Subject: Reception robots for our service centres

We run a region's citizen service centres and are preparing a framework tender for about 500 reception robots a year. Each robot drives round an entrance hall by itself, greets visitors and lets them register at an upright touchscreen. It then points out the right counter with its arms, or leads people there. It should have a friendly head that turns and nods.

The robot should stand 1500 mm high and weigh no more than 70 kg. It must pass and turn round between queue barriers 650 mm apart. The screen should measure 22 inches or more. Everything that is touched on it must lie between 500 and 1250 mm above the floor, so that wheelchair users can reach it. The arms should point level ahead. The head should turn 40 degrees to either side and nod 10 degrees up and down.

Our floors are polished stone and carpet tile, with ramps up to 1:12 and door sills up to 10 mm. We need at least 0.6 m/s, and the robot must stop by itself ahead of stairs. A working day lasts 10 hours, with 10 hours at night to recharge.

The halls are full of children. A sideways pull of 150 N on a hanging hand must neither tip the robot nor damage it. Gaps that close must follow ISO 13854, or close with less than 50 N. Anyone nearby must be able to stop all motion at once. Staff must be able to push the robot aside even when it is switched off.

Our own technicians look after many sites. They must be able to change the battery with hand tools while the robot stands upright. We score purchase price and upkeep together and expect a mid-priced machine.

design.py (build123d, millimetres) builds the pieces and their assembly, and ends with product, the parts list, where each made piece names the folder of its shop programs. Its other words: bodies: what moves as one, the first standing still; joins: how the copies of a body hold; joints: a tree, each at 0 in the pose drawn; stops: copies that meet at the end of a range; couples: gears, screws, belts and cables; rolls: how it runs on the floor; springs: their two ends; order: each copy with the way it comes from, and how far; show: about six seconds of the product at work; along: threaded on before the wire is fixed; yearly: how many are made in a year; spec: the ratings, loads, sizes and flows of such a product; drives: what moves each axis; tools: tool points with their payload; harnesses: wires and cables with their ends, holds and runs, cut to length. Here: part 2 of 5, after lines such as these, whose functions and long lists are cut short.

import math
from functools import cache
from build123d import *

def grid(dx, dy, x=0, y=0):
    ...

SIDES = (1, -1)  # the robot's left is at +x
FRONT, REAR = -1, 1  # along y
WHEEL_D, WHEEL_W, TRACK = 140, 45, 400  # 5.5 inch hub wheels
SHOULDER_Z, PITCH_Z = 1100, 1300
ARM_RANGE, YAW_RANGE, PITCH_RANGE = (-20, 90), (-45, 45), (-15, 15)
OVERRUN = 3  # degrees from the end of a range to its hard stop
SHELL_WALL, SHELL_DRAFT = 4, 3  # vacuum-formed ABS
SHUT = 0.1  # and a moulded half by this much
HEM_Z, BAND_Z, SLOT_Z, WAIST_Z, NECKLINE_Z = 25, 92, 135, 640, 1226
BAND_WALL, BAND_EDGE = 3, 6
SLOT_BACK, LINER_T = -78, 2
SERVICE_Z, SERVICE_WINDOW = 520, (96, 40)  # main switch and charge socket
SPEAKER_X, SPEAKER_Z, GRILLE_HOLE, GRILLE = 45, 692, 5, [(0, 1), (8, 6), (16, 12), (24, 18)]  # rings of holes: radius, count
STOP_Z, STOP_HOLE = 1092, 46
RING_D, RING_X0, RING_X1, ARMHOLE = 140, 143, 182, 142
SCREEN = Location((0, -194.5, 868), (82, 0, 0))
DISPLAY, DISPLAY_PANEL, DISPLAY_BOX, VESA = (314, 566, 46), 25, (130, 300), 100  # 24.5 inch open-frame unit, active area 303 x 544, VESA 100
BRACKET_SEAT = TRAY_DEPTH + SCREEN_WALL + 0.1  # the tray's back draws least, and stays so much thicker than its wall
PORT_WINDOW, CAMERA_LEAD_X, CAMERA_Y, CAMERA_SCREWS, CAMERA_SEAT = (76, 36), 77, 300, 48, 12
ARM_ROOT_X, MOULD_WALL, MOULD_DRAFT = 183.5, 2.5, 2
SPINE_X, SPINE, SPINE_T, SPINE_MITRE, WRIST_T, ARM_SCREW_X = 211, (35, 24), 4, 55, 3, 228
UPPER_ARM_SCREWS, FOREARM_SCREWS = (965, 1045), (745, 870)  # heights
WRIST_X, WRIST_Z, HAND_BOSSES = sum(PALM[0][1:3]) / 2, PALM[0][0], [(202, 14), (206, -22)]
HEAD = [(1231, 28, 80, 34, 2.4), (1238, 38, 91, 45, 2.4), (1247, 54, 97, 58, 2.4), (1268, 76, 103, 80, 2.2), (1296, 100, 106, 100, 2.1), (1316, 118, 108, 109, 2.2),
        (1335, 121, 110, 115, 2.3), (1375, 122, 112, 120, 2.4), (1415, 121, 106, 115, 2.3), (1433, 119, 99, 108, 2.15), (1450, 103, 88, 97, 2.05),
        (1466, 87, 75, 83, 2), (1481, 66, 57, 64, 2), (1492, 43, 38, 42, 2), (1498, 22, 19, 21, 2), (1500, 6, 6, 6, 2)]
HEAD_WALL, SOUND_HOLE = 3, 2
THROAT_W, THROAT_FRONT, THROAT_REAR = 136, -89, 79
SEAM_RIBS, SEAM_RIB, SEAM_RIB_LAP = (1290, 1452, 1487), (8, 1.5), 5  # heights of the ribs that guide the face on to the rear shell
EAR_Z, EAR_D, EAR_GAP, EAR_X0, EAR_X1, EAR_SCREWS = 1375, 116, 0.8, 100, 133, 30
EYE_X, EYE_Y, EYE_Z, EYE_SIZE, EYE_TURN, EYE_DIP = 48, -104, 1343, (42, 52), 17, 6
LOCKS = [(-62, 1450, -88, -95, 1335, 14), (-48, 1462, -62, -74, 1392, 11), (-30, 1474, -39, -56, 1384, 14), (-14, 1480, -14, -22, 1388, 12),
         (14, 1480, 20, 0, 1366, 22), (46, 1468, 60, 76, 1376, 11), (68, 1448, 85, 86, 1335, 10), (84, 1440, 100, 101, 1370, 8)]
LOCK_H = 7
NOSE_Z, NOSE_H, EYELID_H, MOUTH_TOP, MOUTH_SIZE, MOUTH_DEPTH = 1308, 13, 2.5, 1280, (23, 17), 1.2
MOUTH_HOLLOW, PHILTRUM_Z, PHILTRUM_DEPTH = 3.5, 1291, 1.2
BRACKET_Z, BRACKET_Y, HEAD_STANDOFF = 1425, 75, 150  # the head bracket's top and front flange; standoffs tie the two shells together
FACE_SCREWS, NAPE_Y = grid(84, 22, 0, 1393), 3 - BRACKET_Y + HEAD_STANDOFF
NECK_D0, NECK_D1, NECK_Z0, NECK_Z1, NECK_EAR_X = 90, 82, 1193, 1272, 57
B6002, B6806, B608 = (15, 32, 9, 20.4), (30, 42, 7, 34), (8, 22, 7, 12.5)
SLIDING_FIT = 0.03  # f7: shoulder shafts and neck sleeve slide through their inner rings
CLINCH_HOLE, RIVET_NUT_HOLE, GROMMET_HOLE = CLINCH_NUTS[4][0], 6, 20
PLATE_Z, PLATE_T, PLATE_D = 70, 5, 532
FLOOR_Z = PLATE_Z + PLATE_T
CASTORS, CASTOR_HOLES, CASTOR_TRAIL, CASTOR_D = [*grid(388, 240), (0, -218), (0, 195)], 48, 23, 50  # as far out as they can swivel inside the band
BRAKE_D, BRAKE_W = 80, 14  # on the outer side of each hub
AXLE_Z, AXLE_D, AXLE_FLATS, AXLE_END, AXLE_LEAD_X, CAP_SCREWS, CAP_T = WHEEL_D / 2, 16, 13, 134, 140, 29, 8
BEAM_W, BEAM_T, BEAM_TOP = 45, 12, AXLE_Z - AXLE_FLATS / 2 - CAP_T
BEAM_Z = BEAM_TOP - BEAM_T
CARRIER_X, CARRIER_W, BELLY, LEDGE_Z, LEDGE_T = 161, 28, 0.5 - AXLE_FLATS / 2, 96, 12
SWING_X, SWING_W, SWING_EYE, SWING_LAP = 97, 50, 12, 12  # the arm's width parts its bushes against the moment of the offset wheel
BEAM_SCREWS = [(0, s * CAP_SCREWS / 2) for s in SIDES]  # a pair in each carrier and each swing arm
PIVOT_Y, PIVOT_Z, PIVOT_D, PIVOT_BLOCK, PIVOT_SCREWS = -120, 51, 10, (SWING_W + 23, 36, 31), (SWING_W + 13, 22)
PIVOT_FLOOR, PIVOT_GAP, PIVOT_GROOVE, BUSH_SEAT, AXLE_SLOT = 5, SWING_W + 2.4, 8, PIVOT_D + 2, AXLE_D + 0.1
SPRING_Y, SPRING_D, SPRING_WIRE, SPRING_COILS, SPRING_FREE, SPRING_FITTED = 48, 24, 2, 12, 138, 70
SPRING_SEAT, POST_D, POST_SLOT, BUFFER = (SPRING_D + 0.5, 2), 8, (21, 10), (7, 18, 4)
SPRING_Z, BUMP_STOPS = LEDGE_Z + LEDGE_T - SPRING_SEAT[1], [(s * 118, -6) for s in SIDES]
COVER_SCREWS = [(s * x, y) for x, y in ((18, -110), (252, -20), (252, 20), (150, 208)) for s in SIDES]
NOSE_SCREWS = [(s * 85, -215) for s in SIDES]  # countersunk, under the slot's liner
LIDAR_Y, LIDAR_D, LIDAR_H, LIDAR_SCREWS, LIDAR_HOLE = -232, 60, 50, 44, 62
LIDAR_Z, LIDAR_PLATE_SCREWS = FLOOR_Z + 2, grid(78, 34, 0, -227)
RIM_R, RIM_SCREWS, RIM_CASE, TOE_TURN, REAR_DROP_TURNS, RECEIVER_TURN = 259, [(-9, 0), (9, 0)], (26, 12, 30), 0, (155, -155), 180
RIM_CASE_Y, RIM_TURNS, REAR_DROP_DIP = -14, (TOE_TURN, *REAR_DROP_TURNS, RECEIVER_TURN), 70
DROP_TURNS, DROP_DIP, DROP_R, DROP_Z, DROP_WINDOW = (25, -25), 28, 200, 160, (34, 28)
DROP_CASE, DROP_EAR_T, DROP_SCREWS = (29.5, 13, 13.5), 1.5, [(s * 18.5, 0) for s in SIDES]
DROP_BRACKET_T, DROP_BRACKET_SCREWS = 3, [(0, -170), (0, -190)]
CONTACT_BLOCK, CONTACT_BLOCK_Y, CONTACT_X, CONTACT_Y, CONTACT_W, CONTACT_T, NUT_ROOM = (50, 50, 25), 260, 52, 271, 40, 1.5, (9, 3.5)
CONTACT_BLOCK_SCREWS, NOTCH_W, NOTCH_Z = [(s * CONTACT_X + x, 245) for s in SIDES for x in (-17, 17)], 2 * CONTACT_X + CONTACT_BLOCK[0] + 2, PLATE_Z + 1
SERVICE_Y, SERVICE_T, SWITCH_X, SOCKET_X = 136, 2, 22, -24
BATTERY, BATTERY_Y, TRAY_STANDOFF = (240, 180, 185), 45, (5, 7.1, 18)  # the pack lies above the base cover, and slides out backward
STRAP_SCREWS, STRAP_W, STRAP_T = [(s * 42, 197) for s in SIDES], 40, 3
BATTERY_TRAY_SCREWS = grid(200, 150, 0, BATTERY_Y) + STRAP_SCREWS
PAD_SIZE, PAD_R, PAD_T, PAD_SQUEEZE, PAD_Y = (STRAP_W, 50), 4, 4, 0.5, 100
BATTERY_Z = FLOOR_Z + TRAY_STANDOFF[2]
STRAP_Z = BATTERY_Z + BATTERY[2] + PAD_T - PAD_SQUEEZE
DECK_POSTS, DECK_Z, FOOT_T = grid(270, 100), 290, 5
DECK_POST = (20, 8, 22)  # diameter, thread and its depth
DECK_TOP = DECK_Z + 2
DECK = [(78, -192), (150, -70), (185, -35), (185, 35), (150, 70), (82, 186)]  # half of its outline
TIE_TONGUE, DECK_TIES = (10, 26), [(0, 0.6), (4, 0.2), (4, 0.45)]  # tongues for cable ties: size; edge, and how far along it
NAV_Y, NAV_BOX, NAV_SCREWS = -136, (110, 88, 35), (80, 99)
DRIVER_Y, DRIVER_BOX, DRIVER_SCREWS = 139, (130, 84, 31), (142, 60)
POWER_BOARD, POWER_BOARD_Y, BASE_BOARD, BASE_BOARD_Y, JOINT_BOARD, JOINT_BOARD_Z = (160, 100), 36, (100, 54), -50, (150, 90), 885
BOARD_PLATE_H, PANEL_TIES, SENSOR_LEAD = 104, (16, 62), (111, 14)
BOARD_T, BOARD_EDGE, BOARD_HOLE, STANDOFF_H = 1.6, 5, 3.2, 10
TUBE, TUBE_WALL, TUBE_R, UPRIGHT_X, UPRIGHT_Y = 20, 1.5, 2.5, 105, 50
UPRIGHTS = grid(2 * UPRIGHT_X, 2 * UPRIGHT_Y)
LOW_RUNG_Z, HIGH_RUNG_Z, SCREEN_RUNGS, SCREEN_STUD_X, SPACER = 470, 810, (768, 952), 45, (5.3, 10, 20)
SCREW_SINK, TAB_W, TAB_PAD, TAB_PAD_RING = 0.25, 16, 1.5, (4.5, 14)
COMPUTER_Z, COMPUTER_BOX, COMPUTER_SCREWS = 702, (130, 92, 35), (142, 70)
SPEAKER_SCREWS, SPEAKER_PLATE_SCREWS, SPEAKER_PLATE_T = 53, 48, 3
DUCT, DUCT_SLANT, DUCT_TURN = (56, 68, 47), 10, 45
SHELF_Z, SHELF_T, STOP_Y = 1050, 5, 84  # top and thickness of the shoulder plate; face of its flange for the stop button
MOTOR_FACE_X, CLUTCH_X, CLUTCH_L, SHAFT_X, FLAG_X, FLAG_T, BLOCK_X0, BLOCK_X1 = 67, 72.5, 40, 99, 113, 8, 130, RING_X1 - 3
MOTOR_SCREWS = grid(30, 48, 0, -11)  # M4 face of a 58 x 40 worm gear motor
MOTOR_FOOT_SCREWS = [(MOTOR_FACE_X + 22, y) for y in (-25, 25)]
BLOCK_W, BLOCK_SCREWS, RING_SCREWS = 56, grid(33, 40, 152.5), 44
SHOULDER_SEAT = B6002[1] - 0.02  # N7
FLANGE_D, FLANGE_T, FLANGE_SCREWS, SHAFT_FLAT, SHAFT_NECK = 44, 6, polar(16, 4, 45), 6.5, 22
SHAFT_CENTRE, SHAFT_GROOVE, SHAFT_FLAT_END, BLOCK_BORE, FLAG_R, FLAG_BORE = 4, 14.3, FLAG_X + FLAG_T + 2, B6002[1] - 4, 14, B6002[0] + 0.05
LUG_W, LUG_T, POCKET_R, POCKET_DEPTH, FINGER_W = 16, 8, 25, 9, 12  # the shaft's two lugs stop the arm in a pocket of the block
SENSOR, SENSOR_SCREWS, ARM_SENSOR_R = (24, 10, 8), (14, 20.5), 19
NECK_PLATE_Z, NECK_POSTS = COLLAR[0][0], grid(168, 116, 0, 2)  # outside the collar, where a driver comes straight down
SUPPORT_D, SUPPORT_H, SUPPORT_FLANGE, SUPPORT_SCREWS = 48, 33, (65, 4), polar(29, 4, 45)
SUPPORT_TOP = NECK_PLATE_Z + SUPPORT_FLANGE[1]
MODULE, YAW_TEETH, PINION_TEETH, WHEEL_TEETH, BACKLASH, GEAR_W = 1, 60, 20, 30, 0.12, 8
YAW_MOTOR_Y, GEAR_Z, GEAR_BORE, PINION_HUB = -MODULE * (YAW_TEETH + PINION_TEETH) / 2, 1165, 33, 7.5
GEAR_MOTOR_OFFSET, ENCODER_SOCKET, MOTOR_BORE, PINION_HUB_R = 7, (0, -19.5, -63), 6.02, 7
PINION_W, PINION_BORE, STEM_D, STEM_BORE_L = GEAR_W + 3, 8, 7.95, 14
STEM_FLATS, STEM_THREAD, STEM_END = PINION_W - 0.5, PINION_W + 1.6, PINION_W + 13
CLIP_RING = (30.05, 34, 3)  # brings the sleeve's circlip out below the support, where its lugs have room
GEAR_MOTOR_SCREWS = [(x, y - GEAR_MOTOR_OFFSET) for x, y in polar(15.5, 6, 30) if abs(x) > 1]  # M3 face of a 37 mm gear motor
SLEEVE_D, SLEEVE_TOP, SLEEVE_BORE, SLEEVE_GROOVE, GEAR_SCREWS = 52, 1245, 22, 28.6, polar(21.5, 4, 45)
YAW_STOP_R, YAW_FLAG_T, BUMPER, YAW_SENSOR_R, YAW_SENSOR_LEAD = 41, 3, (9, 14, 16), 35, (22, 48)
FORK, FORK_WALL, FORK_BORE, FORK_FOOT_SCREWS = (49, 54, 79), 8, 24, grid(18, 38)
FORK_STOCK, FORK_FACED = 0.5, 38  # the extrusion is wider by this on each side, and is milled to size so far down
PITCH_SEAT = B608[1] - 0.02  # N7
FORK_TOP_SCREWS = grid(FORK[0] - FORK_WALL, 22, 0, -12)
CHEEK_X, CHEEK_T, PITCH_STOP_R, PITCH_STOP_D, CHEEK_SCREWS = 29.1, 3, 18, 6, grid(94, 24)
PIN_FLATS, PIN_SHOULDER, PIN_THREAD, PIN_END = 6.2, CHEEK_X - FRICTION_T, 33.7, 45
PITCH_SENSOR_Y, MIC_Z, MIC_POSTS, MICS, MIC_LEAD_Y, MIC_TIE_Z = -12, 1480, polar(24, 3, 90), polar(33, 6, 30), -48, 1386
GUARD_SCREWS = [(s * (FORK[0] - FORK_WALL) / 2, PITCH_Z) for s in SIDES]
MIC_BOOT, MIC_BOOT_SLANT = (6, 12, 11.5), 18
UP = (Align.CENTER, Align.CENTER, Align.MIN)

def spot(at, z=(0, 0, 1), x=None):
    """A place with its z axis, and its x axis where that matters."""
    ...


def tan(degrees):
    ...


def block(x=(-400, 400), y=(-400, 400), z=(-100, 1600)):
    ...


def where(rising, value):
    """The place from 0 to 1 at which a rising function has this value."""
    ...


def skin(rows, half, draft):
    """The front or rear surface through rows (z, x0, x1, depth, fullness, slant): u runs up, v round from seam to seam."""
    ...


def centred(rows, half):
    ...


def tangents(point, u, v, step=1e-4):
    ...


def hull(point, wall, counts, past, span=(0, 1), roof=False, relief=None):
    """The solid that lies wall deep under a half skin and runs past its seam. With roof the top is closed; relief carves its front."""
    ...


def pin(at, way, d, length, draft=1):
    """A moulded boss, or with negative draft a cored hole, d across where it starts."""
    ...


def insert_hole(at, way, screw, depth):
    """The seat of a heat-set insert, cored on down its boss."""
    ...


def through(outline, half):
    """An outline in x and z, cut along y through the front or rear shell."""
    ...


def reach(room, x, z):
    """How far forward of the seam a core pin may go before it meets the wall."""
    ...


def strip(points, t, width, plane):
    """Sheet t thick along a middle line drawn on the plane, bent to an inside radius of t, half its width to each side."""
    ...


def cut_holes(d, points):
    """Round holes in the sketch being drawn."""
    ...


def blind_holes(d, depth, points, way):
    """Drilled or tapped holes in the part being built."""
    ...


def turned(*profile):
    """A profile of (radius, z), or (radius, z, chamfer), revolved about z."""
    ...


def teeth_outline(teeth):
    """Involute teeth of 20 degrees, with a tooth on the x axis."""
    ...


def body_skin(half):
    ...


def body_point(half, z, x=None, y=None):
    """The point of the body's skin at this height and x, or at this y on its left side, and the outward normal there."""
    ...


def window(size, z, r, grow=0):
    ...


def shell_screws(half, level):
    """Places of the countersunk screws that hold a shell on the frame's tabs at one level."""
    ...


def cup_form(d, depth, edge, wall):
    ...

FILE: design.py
# ---- Head

def ease(t):
    t = min(max(t, 0), 1)
    return t * t * (3 - 2 * t)


def mound(x, z, half_width, half_height):
    return math.exp(-(x / half_width) ** 2 - (z / half_height) ** 2)


@cache
def eye_seat(side):
    out = Vector(side * tan(EYE_TURN), -1, -tan(EYE_DIP))
    return Plane((side * EYE_X, EYE_Y, EYE_Z), x_dir=Vector(0, 0, 1).cross(out), z_dir=out)


def features(p):
    """How far the face stands out of the plain skull at p: cheeks and jaw, fringe, nose, mouth, and the flat eye sockets in their lids."""
    x, z = p.X, p.Z
    cheeks = 5 * ease((1 - (abs(x) / 106) ** 2 - (max(1355 - z, 0) / 116) ** 1.8) / 0.3) * ease((1440 - z) / 70)
    locks = []
    for root_x, root_z, mid_x, tip_x, tip_z, half_width in LOCKS:
        t = (root_z - z) / (root_z - tip_z)
        if 0 < t < 1:
            middle = root_x * (1 - t) * (1 - 2 * t) + 4 * mid_x * t * (1 - t) + tip_x * t * (2 * t - 1)
            width = 6 + (half_width - 2) * (1 - t ** 3)
            locks.append(LOCK_H * ease(t / 0.4) * ease((1 - t) / 0.2) * ease((width - abs(x - middle)) / 13))
    nose = NOSE_H * mound(x, z - NOSE_Z, 10, 20 if z > NOSE_Z else 8)
    lips = 2.5 * mound(x, z - MOUTH_TOP - 3, 12, 6) - MOUTH_HOLLOW * mound(x, z - MOUTH_TOP + 7, 9, 6) - PHILTRUM_DEPTH * mound(x, z - PHILTRUM_Z, 4, 7)
    from_eye = math.hypot((abs(x) - EYE_X) / (EYE_SIZE[0] / 2), (z - EYE_Z) / (EYE_SIZE[1] / 2))
    lids = EYELID_H * mound(from_eye - 1.3, z - EYE_Z - 15, 0.22, 50)
    height = (cheeks + sum(h ** 4 for h in locks) ** 0.25 + nose + lips + lids) * ease((-p.Y - 25) / 40)
    seat, socket = eye_seat(1 if x > 0 else -1), ease((1.4 - from_eye) / 0.36)
    return height * (1 - socket) + socket * ((p - seat.origin).dot(seat.z_dir) / seat.z_dir.Y + 0.7)


@cache
def head_form(half, wall):
    counts = (84, 84) if half == FRONT else (40, 20)
    return hull(skin(centred(HEAD, half), half, MOULD_DRAFT), wall, counts, 1 + wall / 3, roof=True, relief=features if half == FRONT else None)


def head_openings():
    """Round the ear caps, and round the neck with room to nod."""
    with BuildPart() as openings:
        with Locations(*[spot((s * 90, 0, EAR_Z), (s, 0, 0), (0, 0, 1)) for s in SIDES]):
            Cylinder(EAR_D / 2 + EAR_GAP, 50, align=UP)
        with BuildSketch(Plane.XY.offset(HEAD[0][0] - 8)):
            r = THROAT_W / 2
            front, rear = THROAT_FRONT + r, THROAT_REAR - r
            with Locations((0, front), (0, rear)):
                Circle(r)
            Polygon((r, front), (r - front * tan(1), 0), (r, rear), (-r, rear), (front * tan(1) - r, 0), (-r, front), align=None)
        extrude(amount=55)
    return openings.part


def mouth_outline():
    with BuildSketch() as outline:
        with Locations((0, MOUTH_TOP)):
            Ellipse(MOUTH_SIZE[0] / 2, MOUTH_SIZE[1])
            Rectangle(*[2 * v for v in MOUTH_SIZE], align=(Align.CENTER, Align.MIN), mode=Mode.SUBTRACT)
        fillet(outline.vertices().group_by(Axis.Y)[-1], 3)
    return outline.sketch


def seam_ribs():
    """Each rib, and its nose that reaches into the face with a lead-in."""
    point, ribs, noses = skin(centred(HEAD, REAR), REAR, MOULD_DRAFT), [], []
    for u, v in ((where(lambda u: point(u, 0).Z, z), v) for z in SEAM_RIBS for v in (0, 1)):
        out = tangents(point, u, v)[0].cross(Vector(0, 1, 0)).normalized() * (1 - 2 * v)
        foot = Plane(point(u, v) - out * HEAD_WALL - Vector(0, SEAM_RIB_LAP, 0), x_dir=out, z_dir=(0, 1, 0))
        side = Wire.make_polygon([(x, -5, z) for x, z in ((-9, -1), (-2, -1), (-0.3, SEAM_RIB_LAP - 2), (-0.1, SEAM_RIB_LAP + 1), (-9, SEAM_RIB_LAP + 1))])
        ribs.append(foot * Solid.make_loft([Wire.make_rect(*[size + 2 * z * tan(0.6) for size in SEAM_RIB], Plane.XY.offset(z)) for z in (0, 60)]))
        noses.append(ribs[-1] & foot * Solid.extrude(Face(side), (0, 10, 0)))
    return ribs, noses


@cache
def face_moulding():
    seats = [(x, -BRACKET_Y, z) for x, z in FACE_SCREWS]
    with BuildPart() as shell:
        add(head_form(FRONT, 0))
        add(block(y=(-200, -SHUT)), mode=Mode.INTERSECT)
        add(head_openings(), mode=Mode.SUBTRACT)
        add(head_form(FRONT, HEAD_WALL).cut(*[pin(at, (0, -1, 0), 8.5, 50) for at in seats]), mode=Mode.SUBTRACT)
        add([insert_hole((x, y, z), (0, -1, 0), 4, reach(head_form(FRONT, HEAD_WALL), x, z) + y - 1) for x, y, z in seats], mode=Mode.SUBTRACT)
        for seat in map(eye_seat, SIDES):
            add(Solid.extrude(Face(Wire([Edge.make_ellipse(EYE_SIZE[0] / 2 + 0.6, EYE_SIZE[1] / 2 + 0.6, seat)])), (0, -15, 0)), mode=Mode.SUBTRACT)
        add(through(mouth_outline(), FRONT) - Pos(0, MOUTH_DEPTH) * head_form(FRONT, 0), mode=Mode.SUBTRACT)
    return shell.part


@cache
def rear_head_moulding():
    seats, (ribs, noses) = [(x, NAPE_Y, z) for x, z in FACE_SCREWS], seam_ribs()
    with BuildPart() as shell:
        add(head_form(REAR, 0))
        add(block(y=(SHUT, 200)), mode=Mode.INTERSECT)
        add(head_openings(), mode=Mode.SUBTRACT)
        add(head_form(REAR, HEAD_WALL).cut(*[pin(at, (0, 1, 0), 12.4, 50) for at in seats], *ribs), mode=Mode.SUBTRACT)
        add(noses)
        add([pin((x, y + HEAD_WALL, z), (0, 1, 0), 8.4, 50) + pin((x, y - 1, z), (0, 1, 0), 4.5, 6) for x, y, z in seats], mode=Mode.SUBTRACT)
    return shell.part


def with_sound_holes(moulding):
    """Three of the six holes over the microphones, drilled after moulding."""
    with BuildPart() as shell:
        add(moulding)
        with Locations(*[(x, y, MIC_Z) for x, y in MICS]):
            Cylinder(SOUND_HOLE / 2, 30, align=UP, mode=Mode.SUBTRACT)
    return shell.part


def make_face_shell():
    return with_sound_holes(face_moulding())


def make_rear_head_shell():
    return with_sound_holes(rear_head_moulding())


@cache
def make_eye():
    with BuildPart() as eye:
        with BuildSketch():
            Ellipse(EYE_SIZE[0] / 2, EYE_SIZE[1] / 2)
        extrude(amount=5)
        with Locations((0, 0, 4 - 130)):
            Sphere(130, rotation=(90, 0, 0), mode=Mode.INTERSECT)
    return eye.part


@cache
def make_ear_cap():
    depth = EAR_X1 - EAR_X0
    with BuildPart() as cap:
        add(cup_form(EAR_D, depth, 10, 0))
        add(cup_form(EAR_D, depth, 10, MOULD_WALL), mode=Mode.SUBTRACT)
        add([pin((s * EAR_SCREWS / 2, 0, 0), (0, 0, 1), 8.5, depth - 1) for s in SIDES])
        add([insert_hole((s * EAR_SCREWS / 2, 0, 0), (0, 0, 1), 4, depth - MOULD_WALL) for s in SIDES], mode=Mode.SUBTRACT)
    return cap.part


# ---- Chassis

def castor_place(x, y):
    """Its plate lies square to the rim."""
    return Location((x, y, PLATE_Z), (0, 0, math.degrees(math.atan2(y, x))))


def rim_place(turn):
    return Rot(0, 0, turn) * Pos(0, -RIM_R, PLATE_Z)


def drop_sides():
    return [Rot(0, 0, turn) for turn in DROP_TURNS]


def drop_seat():
    """Where a drop sensor sits on its bracket, with z along its beam."""
    return spot((0, -DROP_R, DROP_Z), (0, -1, -tan(DROP_DIP)), (1, 0, 0))


def plan(places, points):
    """Where these points of each place lie, seen from above."""
    return [tuple((place * Pos(*p)).position)[:2] for place in places for p in points]


def castor_holes(*castors):
    return plan([castor_place(*at) for at in castors], grid(CASTOR_HOLES, CASTOR_HOLES))


@cache
def make_base_plate():
    with BuildPart() as plate:
        with BuildSketch() as flat:
            Circle(PLATE_D / 2)
            for s in SIDES:
                with Locations((s * (TRACK / 2 + 1.5), 0)):
                    RectangleRounded(WHEEL_W + 8, WHEEL_D + 14, 5, mode=Mode.SUBTRACT)
                with Locations((s * (TRACK + WHEEL_W) / 2, 0)):
                    RectangleRounded(2 * BRAKE_W + 7, BRAKE_D + 10, 5, mode=Mode.SUBTRACT)
                with Locations((s * CARRIER_X, 0)):
                    RectangleRounded(62, 70, 5, mode=Mode.SUBTRACT)
                cut_holes(5.5, grid(*PIVOT_SCREWS, s * SWING_X, PIVOT_Y))
                cut_holes(4.5, [(s * CARRIER_X, SPRING_Y)])
            cut_holes(5, castor_holes(*CASTORS) + CONTACT_BLOCK_SCREWS)
            cut_holes(9, DECK_POSTS)
            cut_holes(7, grid(LIDAR_SCREWS, LIDAR_SCREWS, 0, LIDAR_Y))  # round the heads of the lidar's screws
            cut_holes(5.5, BATTERY_TRAY_SCREWS)
            cut_holes(4, COVER_SCREWS + NOSE_SCREWS + LIDAR_PLATE_SCREWS)
            cut_holes(3, plan(map(rim_place, RIM_TURNS), RIM_SCREWS))
        extrude(flat.sketch, amount=PLATE_T)
    return plate.part


def make_lidar_plate():
    with BuildPart() as plate:
        with BuildSketch():
            with Locations((0, LIDAR_Y + 1)):
                RectangleRounded(94, 62, 8)
            cut_holes(4.5, LIDAR_PLATE_SCREWS)
            cut_holes(3.4, grid(LIDAR_SCREWS, LIDAR_SCREWS, 0, LIDAR_Y))
            cut_holes(6.5, [(x, y) for x, y in castor_holes(CASTORS[4]) if y < LIDAR_Y])  # over the tips of the castor's screws
            with Locations((0, -RIM_R - 3)):  # and of the toe sensor's
                RectangleRounded(RIM_CASE[0], 12, 2, mode=Mode.SUBTRACT)
        extrude(amount=LIDAR_Z - FLOOR_Z)
    return plate.part


@cache
def make_axle_beam():
    """Reaches out from one swing arm to its wheel's carrier. Origin over the middle of the arm."""
    offset = CARRIER_X - SWING_X
    with BuildPart() as beam:
        with Locations((-SWING_W / 2, 0)):
            Box(offset + (SWING_W + CARRIER_W) / 2, BEAM_W, BEAM_T, align=(Align.MIN, Align.CENTER, Align.CENTER))
        for d, x in ((6, 0), (6.6, offset)):
            with Locations((x, 0)), Locations(*BEAM_SCREWS):
                Hole(d / 2)
    return beam.part


def swing_arm_side():
    edge, nose, top = BEAM_W / 2, PIVOT_Y - SWING_EYE, PIVOT_Z + SWING_EYE - BEAM_Z
    with BuildSketch(Plane.YZ) as side:
        Polygon((nose, -SWING_LAP), (edge, -SWING_LAP), (edge, 0), (-edge, 0), (-edge, BEAM_T), (PIVOT_Y / 2, top), (nose, top), align=None)
        fillet(side.vertices().group_by(Axis.X)[0], SWING_EYE)
        fillet(side.vertices().sort_by_distance((-edge, 0))[0], 11)
    return side.sketch


@cache
def make_swing_arm():
    """Origin in the middle of the rebate that the beam lies in."""
    with BuildPart() as arm:
        extrude(swing_arm_side(), amount=SWING_W / 2, both=True)
        blind_holes(BUSH_SEAT, SWING_W, [(SWING_W / 2, PIVOT_Y, PIVOT_Z - BEAM_Z)], (-1, 0, 0))
        chamfer([e for e in arm.edges().filter_by(GeomType.CIRCLE) if e.is_closed], 0.4)
        Box(SWING_W, BEAM_W, BEAM_T, align=UP, mode=Mode.SUBTRACT)
        blind_holes(6.6, SWING_LAP, BEAM_SCREWS, (0, 0, -1))
    return arm.part


def carrier_side():
    ledge, top, tail = LEDGE_Z - AXLE_Z, LEDGE_Z + LEDGE_T - AXLE_Z, SPRING_Y + 15
    with BuildSketch(Plane.YZ) as side:
        Polygon((-26, BELLY), (26, BELLY), (26, ledge), (tail, ledge), (tail, top), (0, top), (-26, 20), align=None)
        fillet([v for v in side.vertices() if v.X < SPRING_Y and v.Y > 0], 7)
    return side.sketch


def post_slot():
    with BuildSketch(Plane.XY.offset(LEDGE_Z - AXLE_Z)) as slot:
        with Locations((0, SPRING_Y)):
            SlotOverall(*POST_SLOT, rotation=90)
    return slot.sketch


@cache
def make_wheel_carrier():
    """Origin on the wheel's axis. The hub's axle lies in the slot by its upper flat; the spring stands in a seat on the ledge."""
    with BuildPart() as carrier:
        extrude(carrier_side(), amount=CARRIER_W / 2, both=True)
        Box(CARRIER_W, AXLE_SLOT, AXLE_FLATS, mode=Mode.SUBTRACT)
        blind_holes(6, 19, [(x, y, BELLY) for x, y in BEAM_SCREWS], (0, 0, 1))
        blind_holes(*SPRING_SEAT, [(0, SPRING_Y, SPRING_Z - AXLE_Z)], (0, 0, 1))
        extrude(post_slot(), amount=LEDGE_T, mode=Mode.SUBTRACT)
    return carrier.part


@cache
def make_axle_cap():
    with BuildPart() as cap:
        with BuildSketch():
            RectangleRounded(CARRIER_W, BEAM_W, 3)
            cut_holes(6.6, BEAM_SCREWS)
        extrude(amount=CAP_T)
    return cap.part


@cache
def make_pivot_block():
    with BuildPart() as clevis:
        Box(*PIVOT_BLOCK, align=UP)
        with Locations((0, 0, PIVOT_FLOOR)):
            Box(PIVOT_GAP, *PIVOT_BLOCK[1:], align=UP, mode=Mode.SUBTRACT)
        blind_holes(PIVOT_D, PIVOT_BLOCK[0], [(PIVOT_BLOCK[0] / 2, 0, PLATE_Z - PIVOT_Z)], (-1, 0, 0))
        blind_holes(5, 14, grid(*PIVOT_SCREWS), (0, 0, 1))
    return clevis.part


@cache
def make_pivot_pin():
    r, grip = PIVOT_D / 2 - 0.02, PIVOT_BLOCK[0] + 0.1
    with BuildPart() as pivot:
        add(turned((0, 3), (7.5, 3, 0.5), (7.5, 0), (r, 0), (r, -grip), (PIVOT_GROOVE / 2, -grip), (PIVOT_GROOVE / 2, -grip - 1.05),  # groove to DIN 6799
                   (r, -grip - 1.05), (r, -grip - 4, 0.8), (0, -grip - 4)))
    return pivot.part


@cache
def make_spring_post():
    """Its head guides the upper half of the spring; the stem leaves the foot room to swing."""
    stem, guide, seat = POST_D / 2, SPRING_D / 2 - SPRING_WIRE - 0.5, SPRING_Z + SPRING_FITTED - FLOOR_Z
    with BuildPart() as post:
        add(turned((0, 0), (stem, 0, 0.3), (stem, seat - 45), (guide, seat - 28), (guide, seat), (13.5, seat), (13.5, seat + 6, 0.5), (0, seat + 6)))
        blind_holes(4, 14, [(0, 0, 0)], (0, 0, 1))
    return post.part


@cache
def sleeve(bore, outside, length):
    with BuildPart() as tube:
        Cylinder(outside / 2, length, align=UP)
        Hole(bore / 2)
    return tube.part


def make_wheel_spring():
    return sleeve(SPRING_D - 2 * SPRING_WIRE, SPRING_D, SPRING_FITTED)


def make_travel_buffer():
    return sleeve(*BUFFER)


def make_stop_bumper():
    return sleeve(*BUMPER)


def slanted_sleeve(bore, outside, length, slant):
    with BuildPart() as tube:
        add(sleeve(bore, outside, 2 * length))
        split(bisect_by=Plane((0, 0, length), z_dir=(-tan(slant), 0, 1)), keep=Keep.BOTTOM)
    return tube.part


def make_microphone_boot():
    """Foam, pressed against the shell round the sound hole."""
    return slanted_sleeve(*MIC_BOOT, MIC_BOOT_SLANT)


def make_tab_pad():
    return sleeve(*TAB_PAD_RING, TAB_PAD)


@cache
def make_battery_tray():
    """Flanges at the sides and the front; the pack slides over its tail. Origin on its underside."""
    side, front = BATTERY[0] / 2 + 3, BATTERY_Y - BATTERY[1] / 2 - 3
    (x, y), rear = STRAP_SCREWS[0], BATTERY_Y + BATTERY[1] / 2
    with BuildPart() as tray:
        add(strip([(-side, 28), (-side, 1), (side, 1), (side, 28)], 2, BATTERY[1] - 6, Plane.XZ.offset(-BATTERY_Y)))
        add(strip([(0, 1), (front, 1), (front, 28)], 2, 140, Plane.YZ))
        with BuildSketch() as tail:
            Polygon((-side + 10, rear - 3), (side - 10, rear - 3), (x + 12, y + 12), (-x - 12, y + 12), align=None)
            fillet(tail.vertices().group_by(Axis.Y)[-1], 8)
        extrude(amount=2)
        blind_holes(TRAY_STANDOFF[1], 2, BATTERY_TRAY_SCREWS, (0, 0, 1))
        extrude(window((170, 120), BATTERY_Y, 15), amount=2, mode=Mode.SUBTRACT)
    return tray.part


@cache
def make_battery_strap():
    """Closes the tray behind the pack, and presses on its top. Its screws lie behind the deck's edge. Origin under its foot."""
    (x, y), middle = STRAP_SCREWS[0], STRAP_T / 2
    back, top = BATTERY_Y + BATTERY[1] / 2 + 1 + middle, STRAP_Z - BATTERY_Z + middle
    with BuildPart() as strap:
        add(strip([(y, middle), (back, middle), (back, top), (PAD_Y - PAD_SIZE[1] / 2, top)], STRAP_T, STRAP_W, Plane.YZ))
        extrude(window((2 * x + 22, 22), y, 6), amount=STRAP_T)
        blind_holes(5.5, STRAP_T, STRAP_SCREWS, (0, 0, 1))
    return strap.part


@cache
def make_battery_pad():
    with BuildPart() as pad:
        extrude(window(PAD_SIZE, 0, PAD_R), amount=PAD_T)
    return pad.part


@cache
def make_contact_block():
    with BuildPart() as holder:
        Box(*CONTACT_BLOCK, align=UP)
        fillet(holder.edges().filter_by(Axis.Z), 3)
        blind_holes(5.5, CONTACT_BLOCK[2], [(x - CONTACT_X, y - CONTACT_BLOCK_Y) for x, y in CONTACT_BLOCK_SCREWS[:2]], (0, 0, 1))
        for size in ((4.5, CONTACT_BLOCK[2]), NUT_ROOM):  # contact and lug are each clamped between metal faces
            blind_holes(*size, [(0, CONTACT_Y - CONTACT_BLOCK_Y)], (0, 0, 1))
    return holder.part


@cache
def make_charging_contact():
    """Origin at its screw, on the block's underside."""
    back = CONTACT_BLOCK_Y + CONTACT_BLOCK[1] / 2 - CONTACT_Y + CONTACT_T / 2 + CONTACT_T
    with BuildPart() as contact:
        add(strip([(-9, -CONTACT_T / 2), (back, -CONTACT_T / 2), (back, 22)], CONTACT_T, CONTACT_W, Plane.YZ))
        blind_holes(4.5, CONTACT_T, [(0, 0, 0)], (0, 0, -1))
    return contact.part


@cache
def make_service_bracket():
    """Welded on the frame's rear rung, above the battery's way out."""
    high, middle = SERVICE_Z - LOW_RUNG_Z - TUBE / 2, SERVICE_T / 2
    with BuildPart() as bracket:
        add(strip([(UPRIGHT_Y - 5 - SERVICE_Y, middle), (-middle, middle), (-middle, high + 23)], SERVICE_T, 108, Plane.YZ))
        with BuildSketch(Plane.XZ):
            with Locations((SWITCH_X, high)):
                Rectangle(28.5, 22)  # cut-out of a 31 x 25 rocker switch
            with Locations((SOCKET_X, high)):
                Circle(8.1)  # GX16 socket
        extrude(amount=SERVICE_T, mode=Mode.SUBTRACT)
    return bracket.part


def slot_outline(z, inset, back):
    """The front of the skirt's section, forward of back, as arcs through points on it."""
    point = body_skin(FRONT)
    u = where(lambda u: point(u, 0).Z, z)

    def rim(v):
        p = point(u, v) - Vector(0, 0, 1).cross(tangents(point, u, v)[1]).normalized() * inset
        return Vector(p.X, p.Y)
    start = where(lambda v: -rim(v / 2).Y, -back) / 2
    points = [rim(start + (1 - 2 * start) * k / 10) for k in range(11)]
    return Face(Wire([*(Edge.make_three_point_arc(*points[k:k + 3]) for k in range(0, 10, 2)), Edge.make_line(points[-1], points[0])]))


@cache
def make_slot_liner():
    """Floor, back and roof of the lidar slot, line-bent from one dark sheet."""
    fold, middle = SLOT_BACK - LINER_T - 4, SLOT_BACK + LINER_T / 2
    floor, roof = slot_outline(BAND_Z, BAND_EDGE + 1, fold), slot_outline(SLOT_Z + LINER_T, SHELL_WALL + 1, fold)
    width = round(roof.bounding_box().size.X) - 2
    wing = [(body_point(FRONT, z, y=SLOT_BACK)[0].X - SHELL_WALL - 1, z) for z in (BAND_Z + 3 * LINER_T, SLOT_Z - 2 * LINER_T)]
    with BuildPart() as liner:
        add(strip([(fold, BAND_Z + 1), (middle, BAND_Z + 1), (middle, SLOT_Z + 1), (fold, SLOT_Z + 1)], LINER_T, width, Plane.YZ))
        with BuildSketch(Plane.XZ.offset(-SLOT_BACK)):  # the back runs out to the skirt
            Polygon(*wing, *[(-x, z) for x, z in wing[::-1]], align=None)
        extrude(amount=-LINER_T)
        extrude([Pos(0, 0, BAND_Z) * floor, Pos(0, 0, SLOT_Z) * roof], amount=LINER_T, dir=(0, 0, 1))
        blind_holes(LIDAR_HOLE, LINER_T, [(0, LIDAR_Y, BAND_Z)], (0, 0, 1))
        blind_holes(4.8, LINER_T, [(x, y, BAND_Z) for x, y in COVER_SCREWS[:2]], (0, 0, 1))
        blind_holes(12, LINER_T, [(x, y, SLOT_Z) for x, y in COVER_SCREWS[:2]], (0, 0, 1))  # for the driver
        beams = window(DROP_WINDOW, -DROP_R - (DROP_Z - SLOT_Z - LINER_T / 2) / tan(DROP_DIP), 4)
        extrude([side * Pos(0, 0, SLOT_Z) * beams.face() for side in drop_sides()], amount=LINER_T, mode=Mode.SUBTRACT)
    return liner.part


# ---- Deck and frame

@cache
def make_deck_post():
    length, (d, thread, depth) = DECK_Z - FLOOR_Z, DECK_POST
    with BuildPart() as pillar:
        add(turned((0, 0), (d / 2, 0, 0.5), (d / 2, length, 0.5), (0, length)))
        blind_holes(thread, depth, [(0, 0, 0), (0, 0, length - depth)], (0, 0, 1))
    return pillar.part


def shell_tabs(level, bottom, t, length, hole=CLINCH_HOLE):
    """Tabs of a level plate whose underside is at bottom, each bent to lie behind a shell screw."""
    tabs = []
    for screw in map(Plane, shell_screws(FRONT, level) + shell_screws(REAR, level)):
        middle = screw.origin - screw.z_dir * (SHELL_WALL - SCREW_SINK + TAB_PAD + t / 2) - Vector(0, 0, bottom)
        out = Vector(screw.z_dir.X, screw.z_dir.Y).normalized()
        rise = middle.Z - t / 2
        corner = Vector(rise * screw.z_dir.Z / screw.z_dir.dot(out), -rise)
        tab = strip([corner - Vector(length, 0), corner, corner.normalized() * -8], t, TAB_W, Plane(middle, x_dir=out, z_dir=out.cross(Vector(0, 0, 1))))
        tabs.append(tab - Solid.make_cylinder(hole / 2, 2 * t, Plane(middle - screw.z_dir * t, z_dir=screw.z_dir)))
    return tabs


def board_holes(size, y=0):
    return grid(size[0] - 2 * BOARD_EDGE, size[1] - 2 * BOARD_EDGE, 0, y)


def deck_edge(tie, side, out):
    """A point at a tie tongue of the deck, so far outside its edge."""
    edge, share = DECK_TIES[tie]
    a, b = Vector(*DECK[edge]), Vector(*DECK[edge + 1])
    p = a + (b - a) * share + (b - a).normalized().cross(Vector(0, 0, 1)) * out
    return Vector(side * p.X, p.Y)


def tie_tongue(tie, side):
    root, out = deck_edge(tie, side, 0), deck_edge(tie, side, 1) - deck_edge(tie, side, 0)
    return strip([(-5, 1), (4, 1), (4, TIE_TONGUE[1])], 2, TIE_TONGUE[0], Plane(root, x_dir=out, z_dir=out.cross(Vector(0, 0, 1))))


@cache
def make_deck():
    with BuildPart() as deck:
        with BuildSketch() as flat:
            Polygon(*DECK, *[(-x, y) for x, y in DECK[::-1]], align=None)
            fillet(flat.vertices(), 8)
            cut_holes(9, DECK_POSTS)
            cut_holes(CLINCH_HOLE, grid(*NAV_SCREWS, 0, NAV_Y) + grid(*DRIVER_SCREWS, 0, DRIVER_Y))
            cut_holes(4.2, board_holes(POWER_BOARD, POWER_BOARD_Y) + board_holes(BASE_BOARD, BASE_BOARD_Y))
            cut_holes(4.5, plan(drop_sides(), DROP_BRACKET_SCREWS))
        extrude(amount=2)
        add(shell_tabs("deck", DECK_Z, 2, 40) + [tie_tongue(k, s) for k in range(len(DECK_TIES)) for s in SIDES])
    return deck.part


def drop_knee():
    """Where the bracket's upright leg ends, in the middle of the sheet."""
    return (drop_seat() * Pos(0, 24, -DROP_BRACKET_T / 2)).position

@cache
def make_drop_bracket():
    """It hangs under the deck, and ends above the slot's roof."""
    t, seat = DROP_BRACKET_T, Plane(drop_seat())
    pad, knee, top = seat.from_local_coords((0, 0, -t / 2)), drop_knee(), DECK_Z - t / 2
    with BuildPart() as bracket:
        add(strip([(pad.Y, pad.Z), (knee.Y, knee.Z), (knee.Y, top), (DROP_BRACKET_SCREWS[0][1] + 8, top)], t, 20, Plane.YZ))
        with BuildSketch(seat):
            RectangleRounded(2 * DROP_SCREWS[0][0] + 10, DROP_CASE[1], 3)
            cut_holes(3, DROP_SCREWS)
        extrude(amount=-t)
        blind_holes(4, t, [(x, y, DECK_Z) for x, y in DROP_BRACKET_SCREWS], (0, 0, -1))
    return bracket.part


@cache
def make_frame_foot():
    with BuildPart() as foot:
        with BuildSketch():
            with Locations((14, 0)):
                RectangleRounded(62, 134, 6)
            cut_holes(9, [(x - UPRIGHT_X, y) for x, y in DECK_POSTS if x > 0])
            cut_holes(10, [(0, s * UPRIGHT_Y) for s in SIDES])  # vent and drain the uprights
        extrude(amount=FOOT_T)
    return foot.part


def square_tube(length, holes=()):
    """holes: (height, diameter, depth), drilled from +y."""
    with BuildPart() as tube:
        with BuildSketch():
            RectangleRounded(TUBE, TUBE, TUBE_R)
            RectangleRounded(TUBE - 2 * TUBE_WALL, TUBE - 2 * TUBE_WALL, TUBE_R - TUBE_WALL, mode=Mode.SUBTRACT)
        extrude(amount=length)
        for z, d, depth in holes:
            blind_holes(d, depth, [(0, TUBE / 2, z)], (0, -1, 0))
    return tube.part


@cache
def make_front_upright():
    return square_tube(SHELF_Z - SHELF_T - DECK_TOP - FOOT_T)


@cache
def make_rear_upright():
    foot = DECK_TOP + FOOT_T
    return square_tube(SHELF_Z - SHELF_T - foot, [(SPEAKER_Z + s * SPEAKER_PLATE_SCREWS / 2 - foot, RIVET_NUT_HOLE, 3) for s in SIDES])


@cache
def make_cross_rung():
    length = 2 * UPRIGHT_X - TUBE
    return square_tube(length, [(length / 2 + s * SCREEN_STUD_X, *hole) for s in SIDES for hole in ((5.5, TUBE), (SPACER[1] + 0.2, 3))])


@cache
def make_side_rung():
    length = 2 * UPRIGHT_Y - TUBE
    return square_tube(length, [(length / 2, 5.5, TUBE)])  # vent


@cache
def make_waist_plate():
    with BuildPart() as plate:
        with BuildSketch():
            RectangleRounded(270, 140, 10)
            RectangleRounded(2 * UPRIGHT_X + TUBE, 2 * UPRIGHT_Y - TUBE - 10, 10, mode=Mode.SUBTRACT)
            with Locations(*UPRIGHTS):
                RectangleRounded(TUBE + 0.2, TUBE + 0.2, TUBE_R, mode=Mode.SUBTRACT)
        extrude(amount=2)
        add(shell_tabs("hip", WAIST_Z - 1, 2, 30) + shell_tabs("waist", WAIST_Z - 1, 2, 26))
    return plate.part


def frame_panel(height, d, holes, cutouts=(), lap=0, tongues=(), t=2):
    with BuildPart() as panel:
        with BuildSketch():
            RectangleRounded(2 * (UPRIGHT_X + lap), height, 4)
            for x in tongues:
                with Locations((x, height / 2 + TIE_TONGUE[1])):
                    Rectangle(*TIE_TONGUE, align=(Align.CENTER, Align.MAX))
                    SlotOverall(TIE_TONGUE[0] + 6, 4)
            cut_holes(d, holes)
            for size, points in cutouts:
                cut_holes(size, points)
        extrude(amount=t)
    return panel.part


def make_computer_plate():
    return frame_panel(COMPUTER_BOX[1], CLINCH_HOLE, grid(*COMPUTER_SCREWS))


def make_board_plate():
    return frame_panel(BOARD_PLATE_H, 4.2, board_holes(JOINT_BOARD), tongues=[s * x for s in SIDES for x in PANEL_TIES])


def speaker_screws():
    return [p for s in SIDES for p in grid(SPEAKER_SCREWS, SPEAKER_SCREWS, s * SPEAKER_X)]


def make_speaker_plate():
    return frame_panel(76, 3, speaker_screws(), [(61, [(s * SPEAKER_X, 0) for s in SIDES]), (4.6, grid(2 * UPRIGHT_X, SPEAKER_PLATE_SCREWS))], 7, t=SPEAKER_PLATE_T)


@cache
def make_speaker_duct():
    """Foam; it leads the cone's front to the grille, and leaves the body as its back box."""
    return slanted_sleeve(*DUCT, DUCT_SLANT)


@cache
def make_shoulder_plate():
    quarter = [(BLOCK_X1 - 0.5, 35), (RING_X0 - 3, 35), (RING_X0 - 3, 50), (123, 68)]
    half = [(x, -y) for x, y in quarter[::-1]] + quarter
    stop, middle = STOP_Z - SHELF_Z + SHELF_T, SHELF_T / 2
    with BuildPart() as plate:
        with BuildSketch() as flat:
            Polygon(*half, *[(-x, y) for x, y in half[::-1]], align=None)
            fillet(flat.vertices(), 4)
            RectangleRounded(2 * MOTOR_FACE_X + 4, 50, 6, mode=Mode.SUBTRACT)
            cut_holes(6, NECK_POSTS)
            cut_holes(5.5, [(s * x, y) for s in SIDES for x, y in BLOCK_SCREWS])
            cut_holes(5, [(s * x, y) for s in SIDES for x, y in MOTOR_FOOT_SCREWS])
            cut_holes(GROMMET_HOLE, [(s * SENSOR_LEAD[0], SENSOR_LEAD[1]) for s in SIDES])
        extrude(amount=SHELF_T)
        add(shell_tabs("chest", SHELF_Z - SHELF_T, SHELF_T, 40, 4))
        add(strip([(60, middle), (STOP_Y - middle, middle), (STOP_Y - middle, stop + 25)], SHELF_T, 52, Plane.YZ))
        blind_holes(22.3, SHELF_T, [(0, STOP_Y, stop)], (0, -1, 0))  # IEC 60947 button
    return plate.part


@cache
def make_screen_bracket():
    """Four clinched studs hang it on the frame's rungs."""
    web = Plane(SCREEN * Pos(0, 0, -BRACKET_SEAT - 1.5))
    back, (low, high) = -UPRIGHT_Y - TUBE / 2 - 1.5, SCREEN_RUNGS
    knees = [(web.origin.Y + (z - web.origin.Z) * web.y_dir.Y / web.y_dir.Z, z) for z in (low + 20, high - 20)]
    with BuildPart() as bracket:
        add(strip([(back, low - 10), (back, low + 20), *knees, (back, high - 20), (back, high + 10)], 3, 124, Plane.YZ))
        with BuildSketch(web):
            RectangleRounded(*PORT_WINDOW, 6)
            with GridLocations(VESA, VESA, 2, 2):
                Circle(2.25)
        extrude(amount=2, both=True, mode=Mode.SUBTRACT)
        blind_holes(5, 3, [(s * SCREEN_STUD_X, back + 1.5, z) for s in SIDES for z in SCREEN_RUNGS], (0, -1, 0))
    return bracket.part


def bare_board(size):
    with BuildPart() as board:
        with BuildSketch():
            Rectangle(*size)
            cut_holes(BOARD_HOLE, board_holes(size))
        extrude(amount=BOARD_T)
    return board.part


def make_power_board():
    return bare_board(POWER_BOARD)


def make_base_board():
    return bare_board(BASE_BOARD)


def make_joint_board():
    return bare_board(JOINT_BOARD)


# ---- Shoulder drives. Their own frame: z out along the axis from the robot's middle, y up

def lug_pocket(side):
    """The room that the lugs sweep, between the two teeth that stop them."""
    flank = 90 - (ARM_RANGE[1] - ARM_RANGE[0]) / 2 - OVERRUN
    with BuildSketch() as pocket:
        Circle(POCKET_R)
        with PolarLocations(LUG_W / 2 / math.sin(math.radians(flank)), 2):
            Polygon((0, 0), (20, -20 * tan(flank)), (20, 20 * tan(flank)), align=None, mode=Mode.SUBTRACT)
        fillet([v for v in pocket.vertices() if math.hypot(v.X, v.Y) > POCKET_R - 1], 3.5)
        Circle(B6002[1] / 2 + 0.5)
    return Location((0, 0, BLOCK_X1 - BLOCK_X0 - POCKET_DEPTH), (0, 0, 90 - side * sum(ARM_RANGE) / 2)) * pocket.sketch


def shoulder_block(side):
    """A bearing goes in from each end."""
    depth, foot, seat, width = BLOCK_X1 - BLOCK_X0, SHELF_Z - SHOULDER_Z, SHOULDER_SEAT / 2, B6002[2]
    floor = depth - POCKET_DEPTH
    with BuildPart() as housing:
        with BuildSketch() as face:
            with Locations((0, foot)):
                Rectangle(BLOCK_W, BLOCK_W / 2 - foot, align=(Align.CENTER, Align.MIN))
            fillet(face.vertices().group_by(Axis.Y)[-1], 8)
        extrude(amount=depth)
        extrude(lug_pocket(side), amount=POCKET_DEPTH, mode=Mode.SUBTRACT)
        add(turned((0, 0), (seat + 0.4, 0), (seat, 0.4), (seat, width), (BLOCK_BORE / 2, width), (BLOCK_BORE / 2, floor - width),
                   (seat, floor - width), (seat, floor - 0.4), (seat + 0.4, floor), (0, floor)), mode=Mode.SUBTRACT)
        blind_holes(4, 13, [(x, y, depth) for x, y in grid(RING_SCREWS, RING_SCREWS)], (0, 0, -1))
        blind_holes(2, 7, [(0, -ARM_SENSOR_R - r) for r in SENSOR_SCREWS], (0, 0, 1))
        blind_holes(5, 14, [(y, foot, x - BLOCK_X0) for x, y in BLOCK_SCREWS], (0, 1, 0))
    return housing.part


def make_left_shoulder_block():
    return shoulder_block(1)


def make_right_shoulder_block():
    return shoulder_block(-1)


@cache
def make_shoulder_shaft():
    r, rim, neck = (B6002[0] - SLIDING_FIT) / 2, FLANGE_D / 2, SHAFT_NECK / 2
    groove, shoulder, lug, flange = BLOCK_X0 - 1.1, BLOCK_X1 - POCKET_DEPTH, BLOCK_X1 - LUG_T, SPINE_X - FLANGE_T
    with BuildPart() as shaft:
        add(turned((0, SHAFT_X + SHAFT_CENTRE / 2), (SHAFT_CENTRE / 2, SHAFT_X), (r, SHAFT_X, 0.8),
                   (r, groove), (SHAFT_GROOVE / 2, groove), (SHAFT_GROOVE / 2, BLOCK_X0), (r, BLOCK_X0),  # groove to DIN 471
                   (r, shoulder), (10, shoulder), (10, lug), (rim, lug, 0.5), (rim, BLOCK_X1), (neck, BLOCK_X1), (neck, flange), (rim, flange),
                   (rim, SPINE_X, 0.5), (0, SPINE_X)))
        add([block(y=(s * LUG_W / 2, s * 30), z=(shoulder, BLOCK_X1 + 1)) for s in SIDES], mode=Mode.SUBTRACT)
        add(block(y=(SHAFT_FLAT, 20), z=(0, SHAFT_FLAT_END)), mode=Mode.SUBTRACT)
        blind_holes(4, FLANGE_T, [(x, y, flange) for x, y in FLANGE_SCREWS], (0, 0, 1))
    return shaft.part


@cache
def make_arm_flag():
    """Its finger lies over the home sensor when the arm hangs."""
    with BuildPart() as flag:
        with BuildSketch():
            Circle(FLAG_R)
            Rectangle(FINGER_W, ARM_SENSOR_R + 8, align=(Align.CENTER, Align.MAX))
            cut_holes(FLAG_BORE, [(0, 0)])
        extrude(amount=FLAG_T)
        blind_holes(4, 15, [(0, 0, FLAG_T / 2)], (0, 1, 0))
    return flag.part


@cache
def make_motor_bracket():
    foot = SHELF_Z - SHOULDER_Z
    with BuildPart() as bracket:
        add(strip([(22, 1.5), (foot + 1.5, 1.5), (foot + 1.5, 31)], 3, 66, Plane.YZ))
        blind_holes(13.2, 3, [(0, 0)], (0, 0, 1))
        blind_holes(4.5, 3, MOTOR_SCREWS, (0, 0, 1))
        blind_holes(5.8, 3, [(y, foot, x - MOTOR_FACE_X) for x, y in MOTOR_FOOT_SCREWS], (0, 1, 0))
    return bracket.part


def spine_section():
    half = [(0, SPINE[0] / 2), (SPINE_T, SPINE[0] / 2), (SPINE_T, SPINE_T / 2), (SPINE[1], SPINE_T / 2)]
    return [(x, -y) for x, y in half] + half[::-1]


@cache
def make_arm_spine():
    """A T section from the shoulder to the wrist. Origin on its back, on the shoulder's axis."""
    foot = WRIST_Z + WRIST_T - SHOULDER_Z
    with BuildPart() as spine:
        with BuildSketch(Plane.XY.offset(foot)):
            Polygon(*spine_section(), align=None)
        extrude(amount=FLANGE_D - foot)
        split(bisect_by=Plane((0, 0, FLANGE_D / 2), z_dir=(tan(SPINE_MITRE), 0, 1)), keep=Keep.BOTTOM)
        blind_holes(4.5, SPINE_T, [(0, y, z) for y, z in FLANGE_SCREWS], (1, 0, 0))
        blind_holes(4.5, SPINE_T, [(ARM_SCREW_X - SPINE_X, -SPINE_T / 2, z - SHOULDER_Z) for z in UPPER_ARM_SCREWS + FOREARM_SCREWS], (0, 1, 0))
    return spine.part


@cache
def make_wrist_plate():
    """The hand's rim bears on it. It is turned over for the right arm."""
    with BuildPart() as plate:
        with BuildSketch():
            RectangleRounded(55.5, 71, 22)
            cut_holes(4.5, [(x - WRIST_X, y) for x, y in HAND_BOSSES])
        extrude(amount=WRIST_T / 2, both=True)
    return plate.part


# ---- Neck

def yaw_stops():
    """Where the two bumpers stand that the flag's finger meets."""
    angle = math.radians(YAW_RANGE[1] + OVERRUN) + math.asin((FINGER_W + BUMPER[1]) / 2 / YAW_STOP_R)
    return [(s * YAW_STOP_R * math.sin(angle), YAW_STOP_R * math.cos(angle)) for s in SIDES]


@cache
def make_neck_plate():
    with BuildPart() as plate:
        with BuildSketch():
            with Locations((0, -1)):
                RectangleRounded(184, 138, 10)
            cut_holes(SUPPORT_D + 0.2, [(0, 0)])
            cut_holes(3, SUPPORT_SCREWS)
            cut_holes(12.3, [(0, YAW_MOTOR_Y)])
            cut_holes(GROMMET_HOLE, [YAW_SENSOR_LEAD])
            cut_holes(3.4, [(x, YAW_MOTOR_Y + y) for x, y in GEAR_MOTOR_SCREWS])
            cut_holes(6.6, NECK_POSTS)
            cut_holes(5.5, yaw_stops())
            cut_holes(4.5, [(s * NECK_EAR_X, 0) for s in SIDES])
            cut_holes(2, [(0, YAW_SENSOR_R + r) for r in SENSOR_SCREWS])
        extrude(amount=3)
    return plate.part


@cache
def make_neck_support():
    seat, (flange, thick) = B6806[1] / 2, SUPPORT_FLANGE
    with BuildPart() as support:
        add(turned((seat, 0, 0.5), (flange / 2, 0, 0.5), (flange / 2, -thick), (SUPPORT_D / 2, -thick), (SUPPORT_D / 2, -SUPPORT_H, 0.8),
                   (seat - 2, -SUPPORT_H), (seat - 2, 2 - SUPPORT_H), (seat, 2 - SUPPORT_H)))
        blind_holes(3.4, thick, SUPPORT_SCREWS, (0, 0, -1))
    return support.part


def make_neck_spacer():
    return sleeve(B6806[1] - 4, B6806[1] - 0.2, SUPPORT_H - 2 - 2 * B6806[2])


@cache
def make_bearing_retainer():
    with BuildPart() as ring:
        with BuildSketch():
            Circle(SUPPORT_FLANGE[0] / 2)
            with Locations(*SUPPORT_SCREWS):
                Circle(5.5)
            cut_holes(B6806[1] - 4, [(0, 0)])
            cut_holes(3.4, SUPPORT_SCREWS)
        extrude(amount=2)
    return ring.part


@cache
def make_neck_sleeve():
    """Origin on the shoulder that rests on the upper bearing."""
    r, groove, gear, top = (B6806[0] - SLIDING_FIT) / 2, 2 - SUPPORT_H - CLIP_RING[2], GEAR_Z + GEAR_W - SUPPORT_TOP, SLEEVE_TOP - SUPPORT_TOP
    with BuildPart() as tube:
        add(turned((SLEEVE_BORE / 2, groove - 5, 1), (r, groove - 5, 0.8), (r, groove - 1.6), (SLEEVE_GROOVE / 2, groove - 1.6), (SLEEVE_GROOVE / 2, groove),  # groove to DIN 471
                   (r, groove), (r, 0), (GEAR_BORE / 2 - 0.03, 0), (GEAR_BORE / 2 - 0.03, gear), (SLEEVE_D / 2, gear, 0.5), (SLEEVE_D / 2, top, 0.5), (SLEEVE_BORE / 2, top, 1)))
        blind_holes(3, 10, [(x, y, gear) for x, y in GEAR_SCREWS], (0, 0, 1))
        blind_holes(4, 13, [(x, y, top) for x, y in FORK_FOOT_SCREWS], (0, 0, -1))
    return tube.part


@cache
def make_yaw_gear():
    with BuildPart() as gear:
        extrude(teeth_outline(YAW_TEETH), amount=GEAR_W, dir=(0, 0, 1))
        Hole(GEAR_BORE / 2)
        blind_holes(3.4, GEAR_W, GEAR_SCREWS, (0, 0, 1))
    return gear.part


@cache
def make_yaw_flag():
    with BuildPart() as flag:
        with BuildSketch():
            Circle(27)
            Rectangle(FINGER_W, YAW_STOP_R + 4, align=(Align.CENTER, Align.MIN))
            cut_holes(GEAR_BORE + 0.2, [(0, 0)])
            cut_holes(3.4, GEAR_SCREWS)
        extrude(amount=YAW_FLAG_T)
    return flag.part


@cache
def make_yaw_pinion():
    with BuildPart() as pinion:
        extrude(teeth_outline(PINION_TEETH), amount=PINION_W, dir=(0, 0, 1))
        Hole(PINION_BORE / 2)
    return pinion.part


@cache
def make_pinion_hub():
    """Disc springs clamp the pinion between its collar and a friction washer that the flats drive; the end is threaded M6."""
    with BuildPart() as hub:
        add(turned((0, -PINION_HUB), (PINION_HUB_R, -PINION_HUB), (PINION_HUB_R, 0), (STEM_D / 2, 0), (STEM_D / 2, STEM_THREAD, 0.3), (3, STEM_THREAD),
                   (3, STEM_END, 0.6), (0, STEM_END)))
        add([block(x=(s * PIN_FLATS / 2, s * 9), z=(STEM_FLATS, STEM_END)) for s in SIDES], mode=Mode.SUBTRACT)
        blind_holes(MOTOR_BORE, STEM_BORE_L, [(0, 0, -PINION_HUB)], (0, 0, 1))
        blind_holes(3, 8, [(0, 0, -PINION_HUB / 2)], (0, -1, 0))
    return hub.part


def fork_section():
    outer, inner = FORK[0] / 2 + FORK_STOCK, FORK[0] / 2 - FORK_WALL
    half = [(outer, 0), (outer, FORK[2]), (inner, FORK[2]), (inner, FORK_WALL + 2), (inner - 2, FORK_WALL)]
    return half + [(-x, z) for x, z in half[::-1]]


@cache
def make_neck_fork():
    axis = PITCH_Z - SLEEVE_TOP
    with BuildPart() as fork:
        with BuildSketch(Plane.XZ):
            Polygon(*fork_section(), align=None)
        extrude(amount=FORK[1] / 2, both=True)
        add([block(x=(s * FORK[0] / 2, s * FORK[0]), z=(FORK[2] - FORK_FACED, FORK[2])) for s in SIDES], mode=Mode.SUBTRACT)
        blind_holes(PITCH_SEAT, FORK[0], [(FORK[0] / 2, 0, axis)], (-1, 0, 0))
        blind_holes(PITCH_STOP_D, 2 * FORK[0], [(FORK[0], 0, axis - PITCH_STOP_R)], (-1, 0, 0))
        for half in (FRONT, REAR):
            blind_holes(3, 10, [(x, half * FORK[1] / 2, z - SLEEVE_TOP) for x, z in GUARD_SCREWS], (0, -half, 0))
        blind_holes(FORK_BORE, FORK_WALL, [(0, 0)], (0, 0, 1))
        blind_holes(4.5, FORK_WALL, FORK_FOOT_SCREWS, (0, 0, 1))
        blind_holes(3, 10, [(x, y, FORK[2]) for x, y in FORK_TOP_SCREWS], (0, 0, -1))
    return fork.part
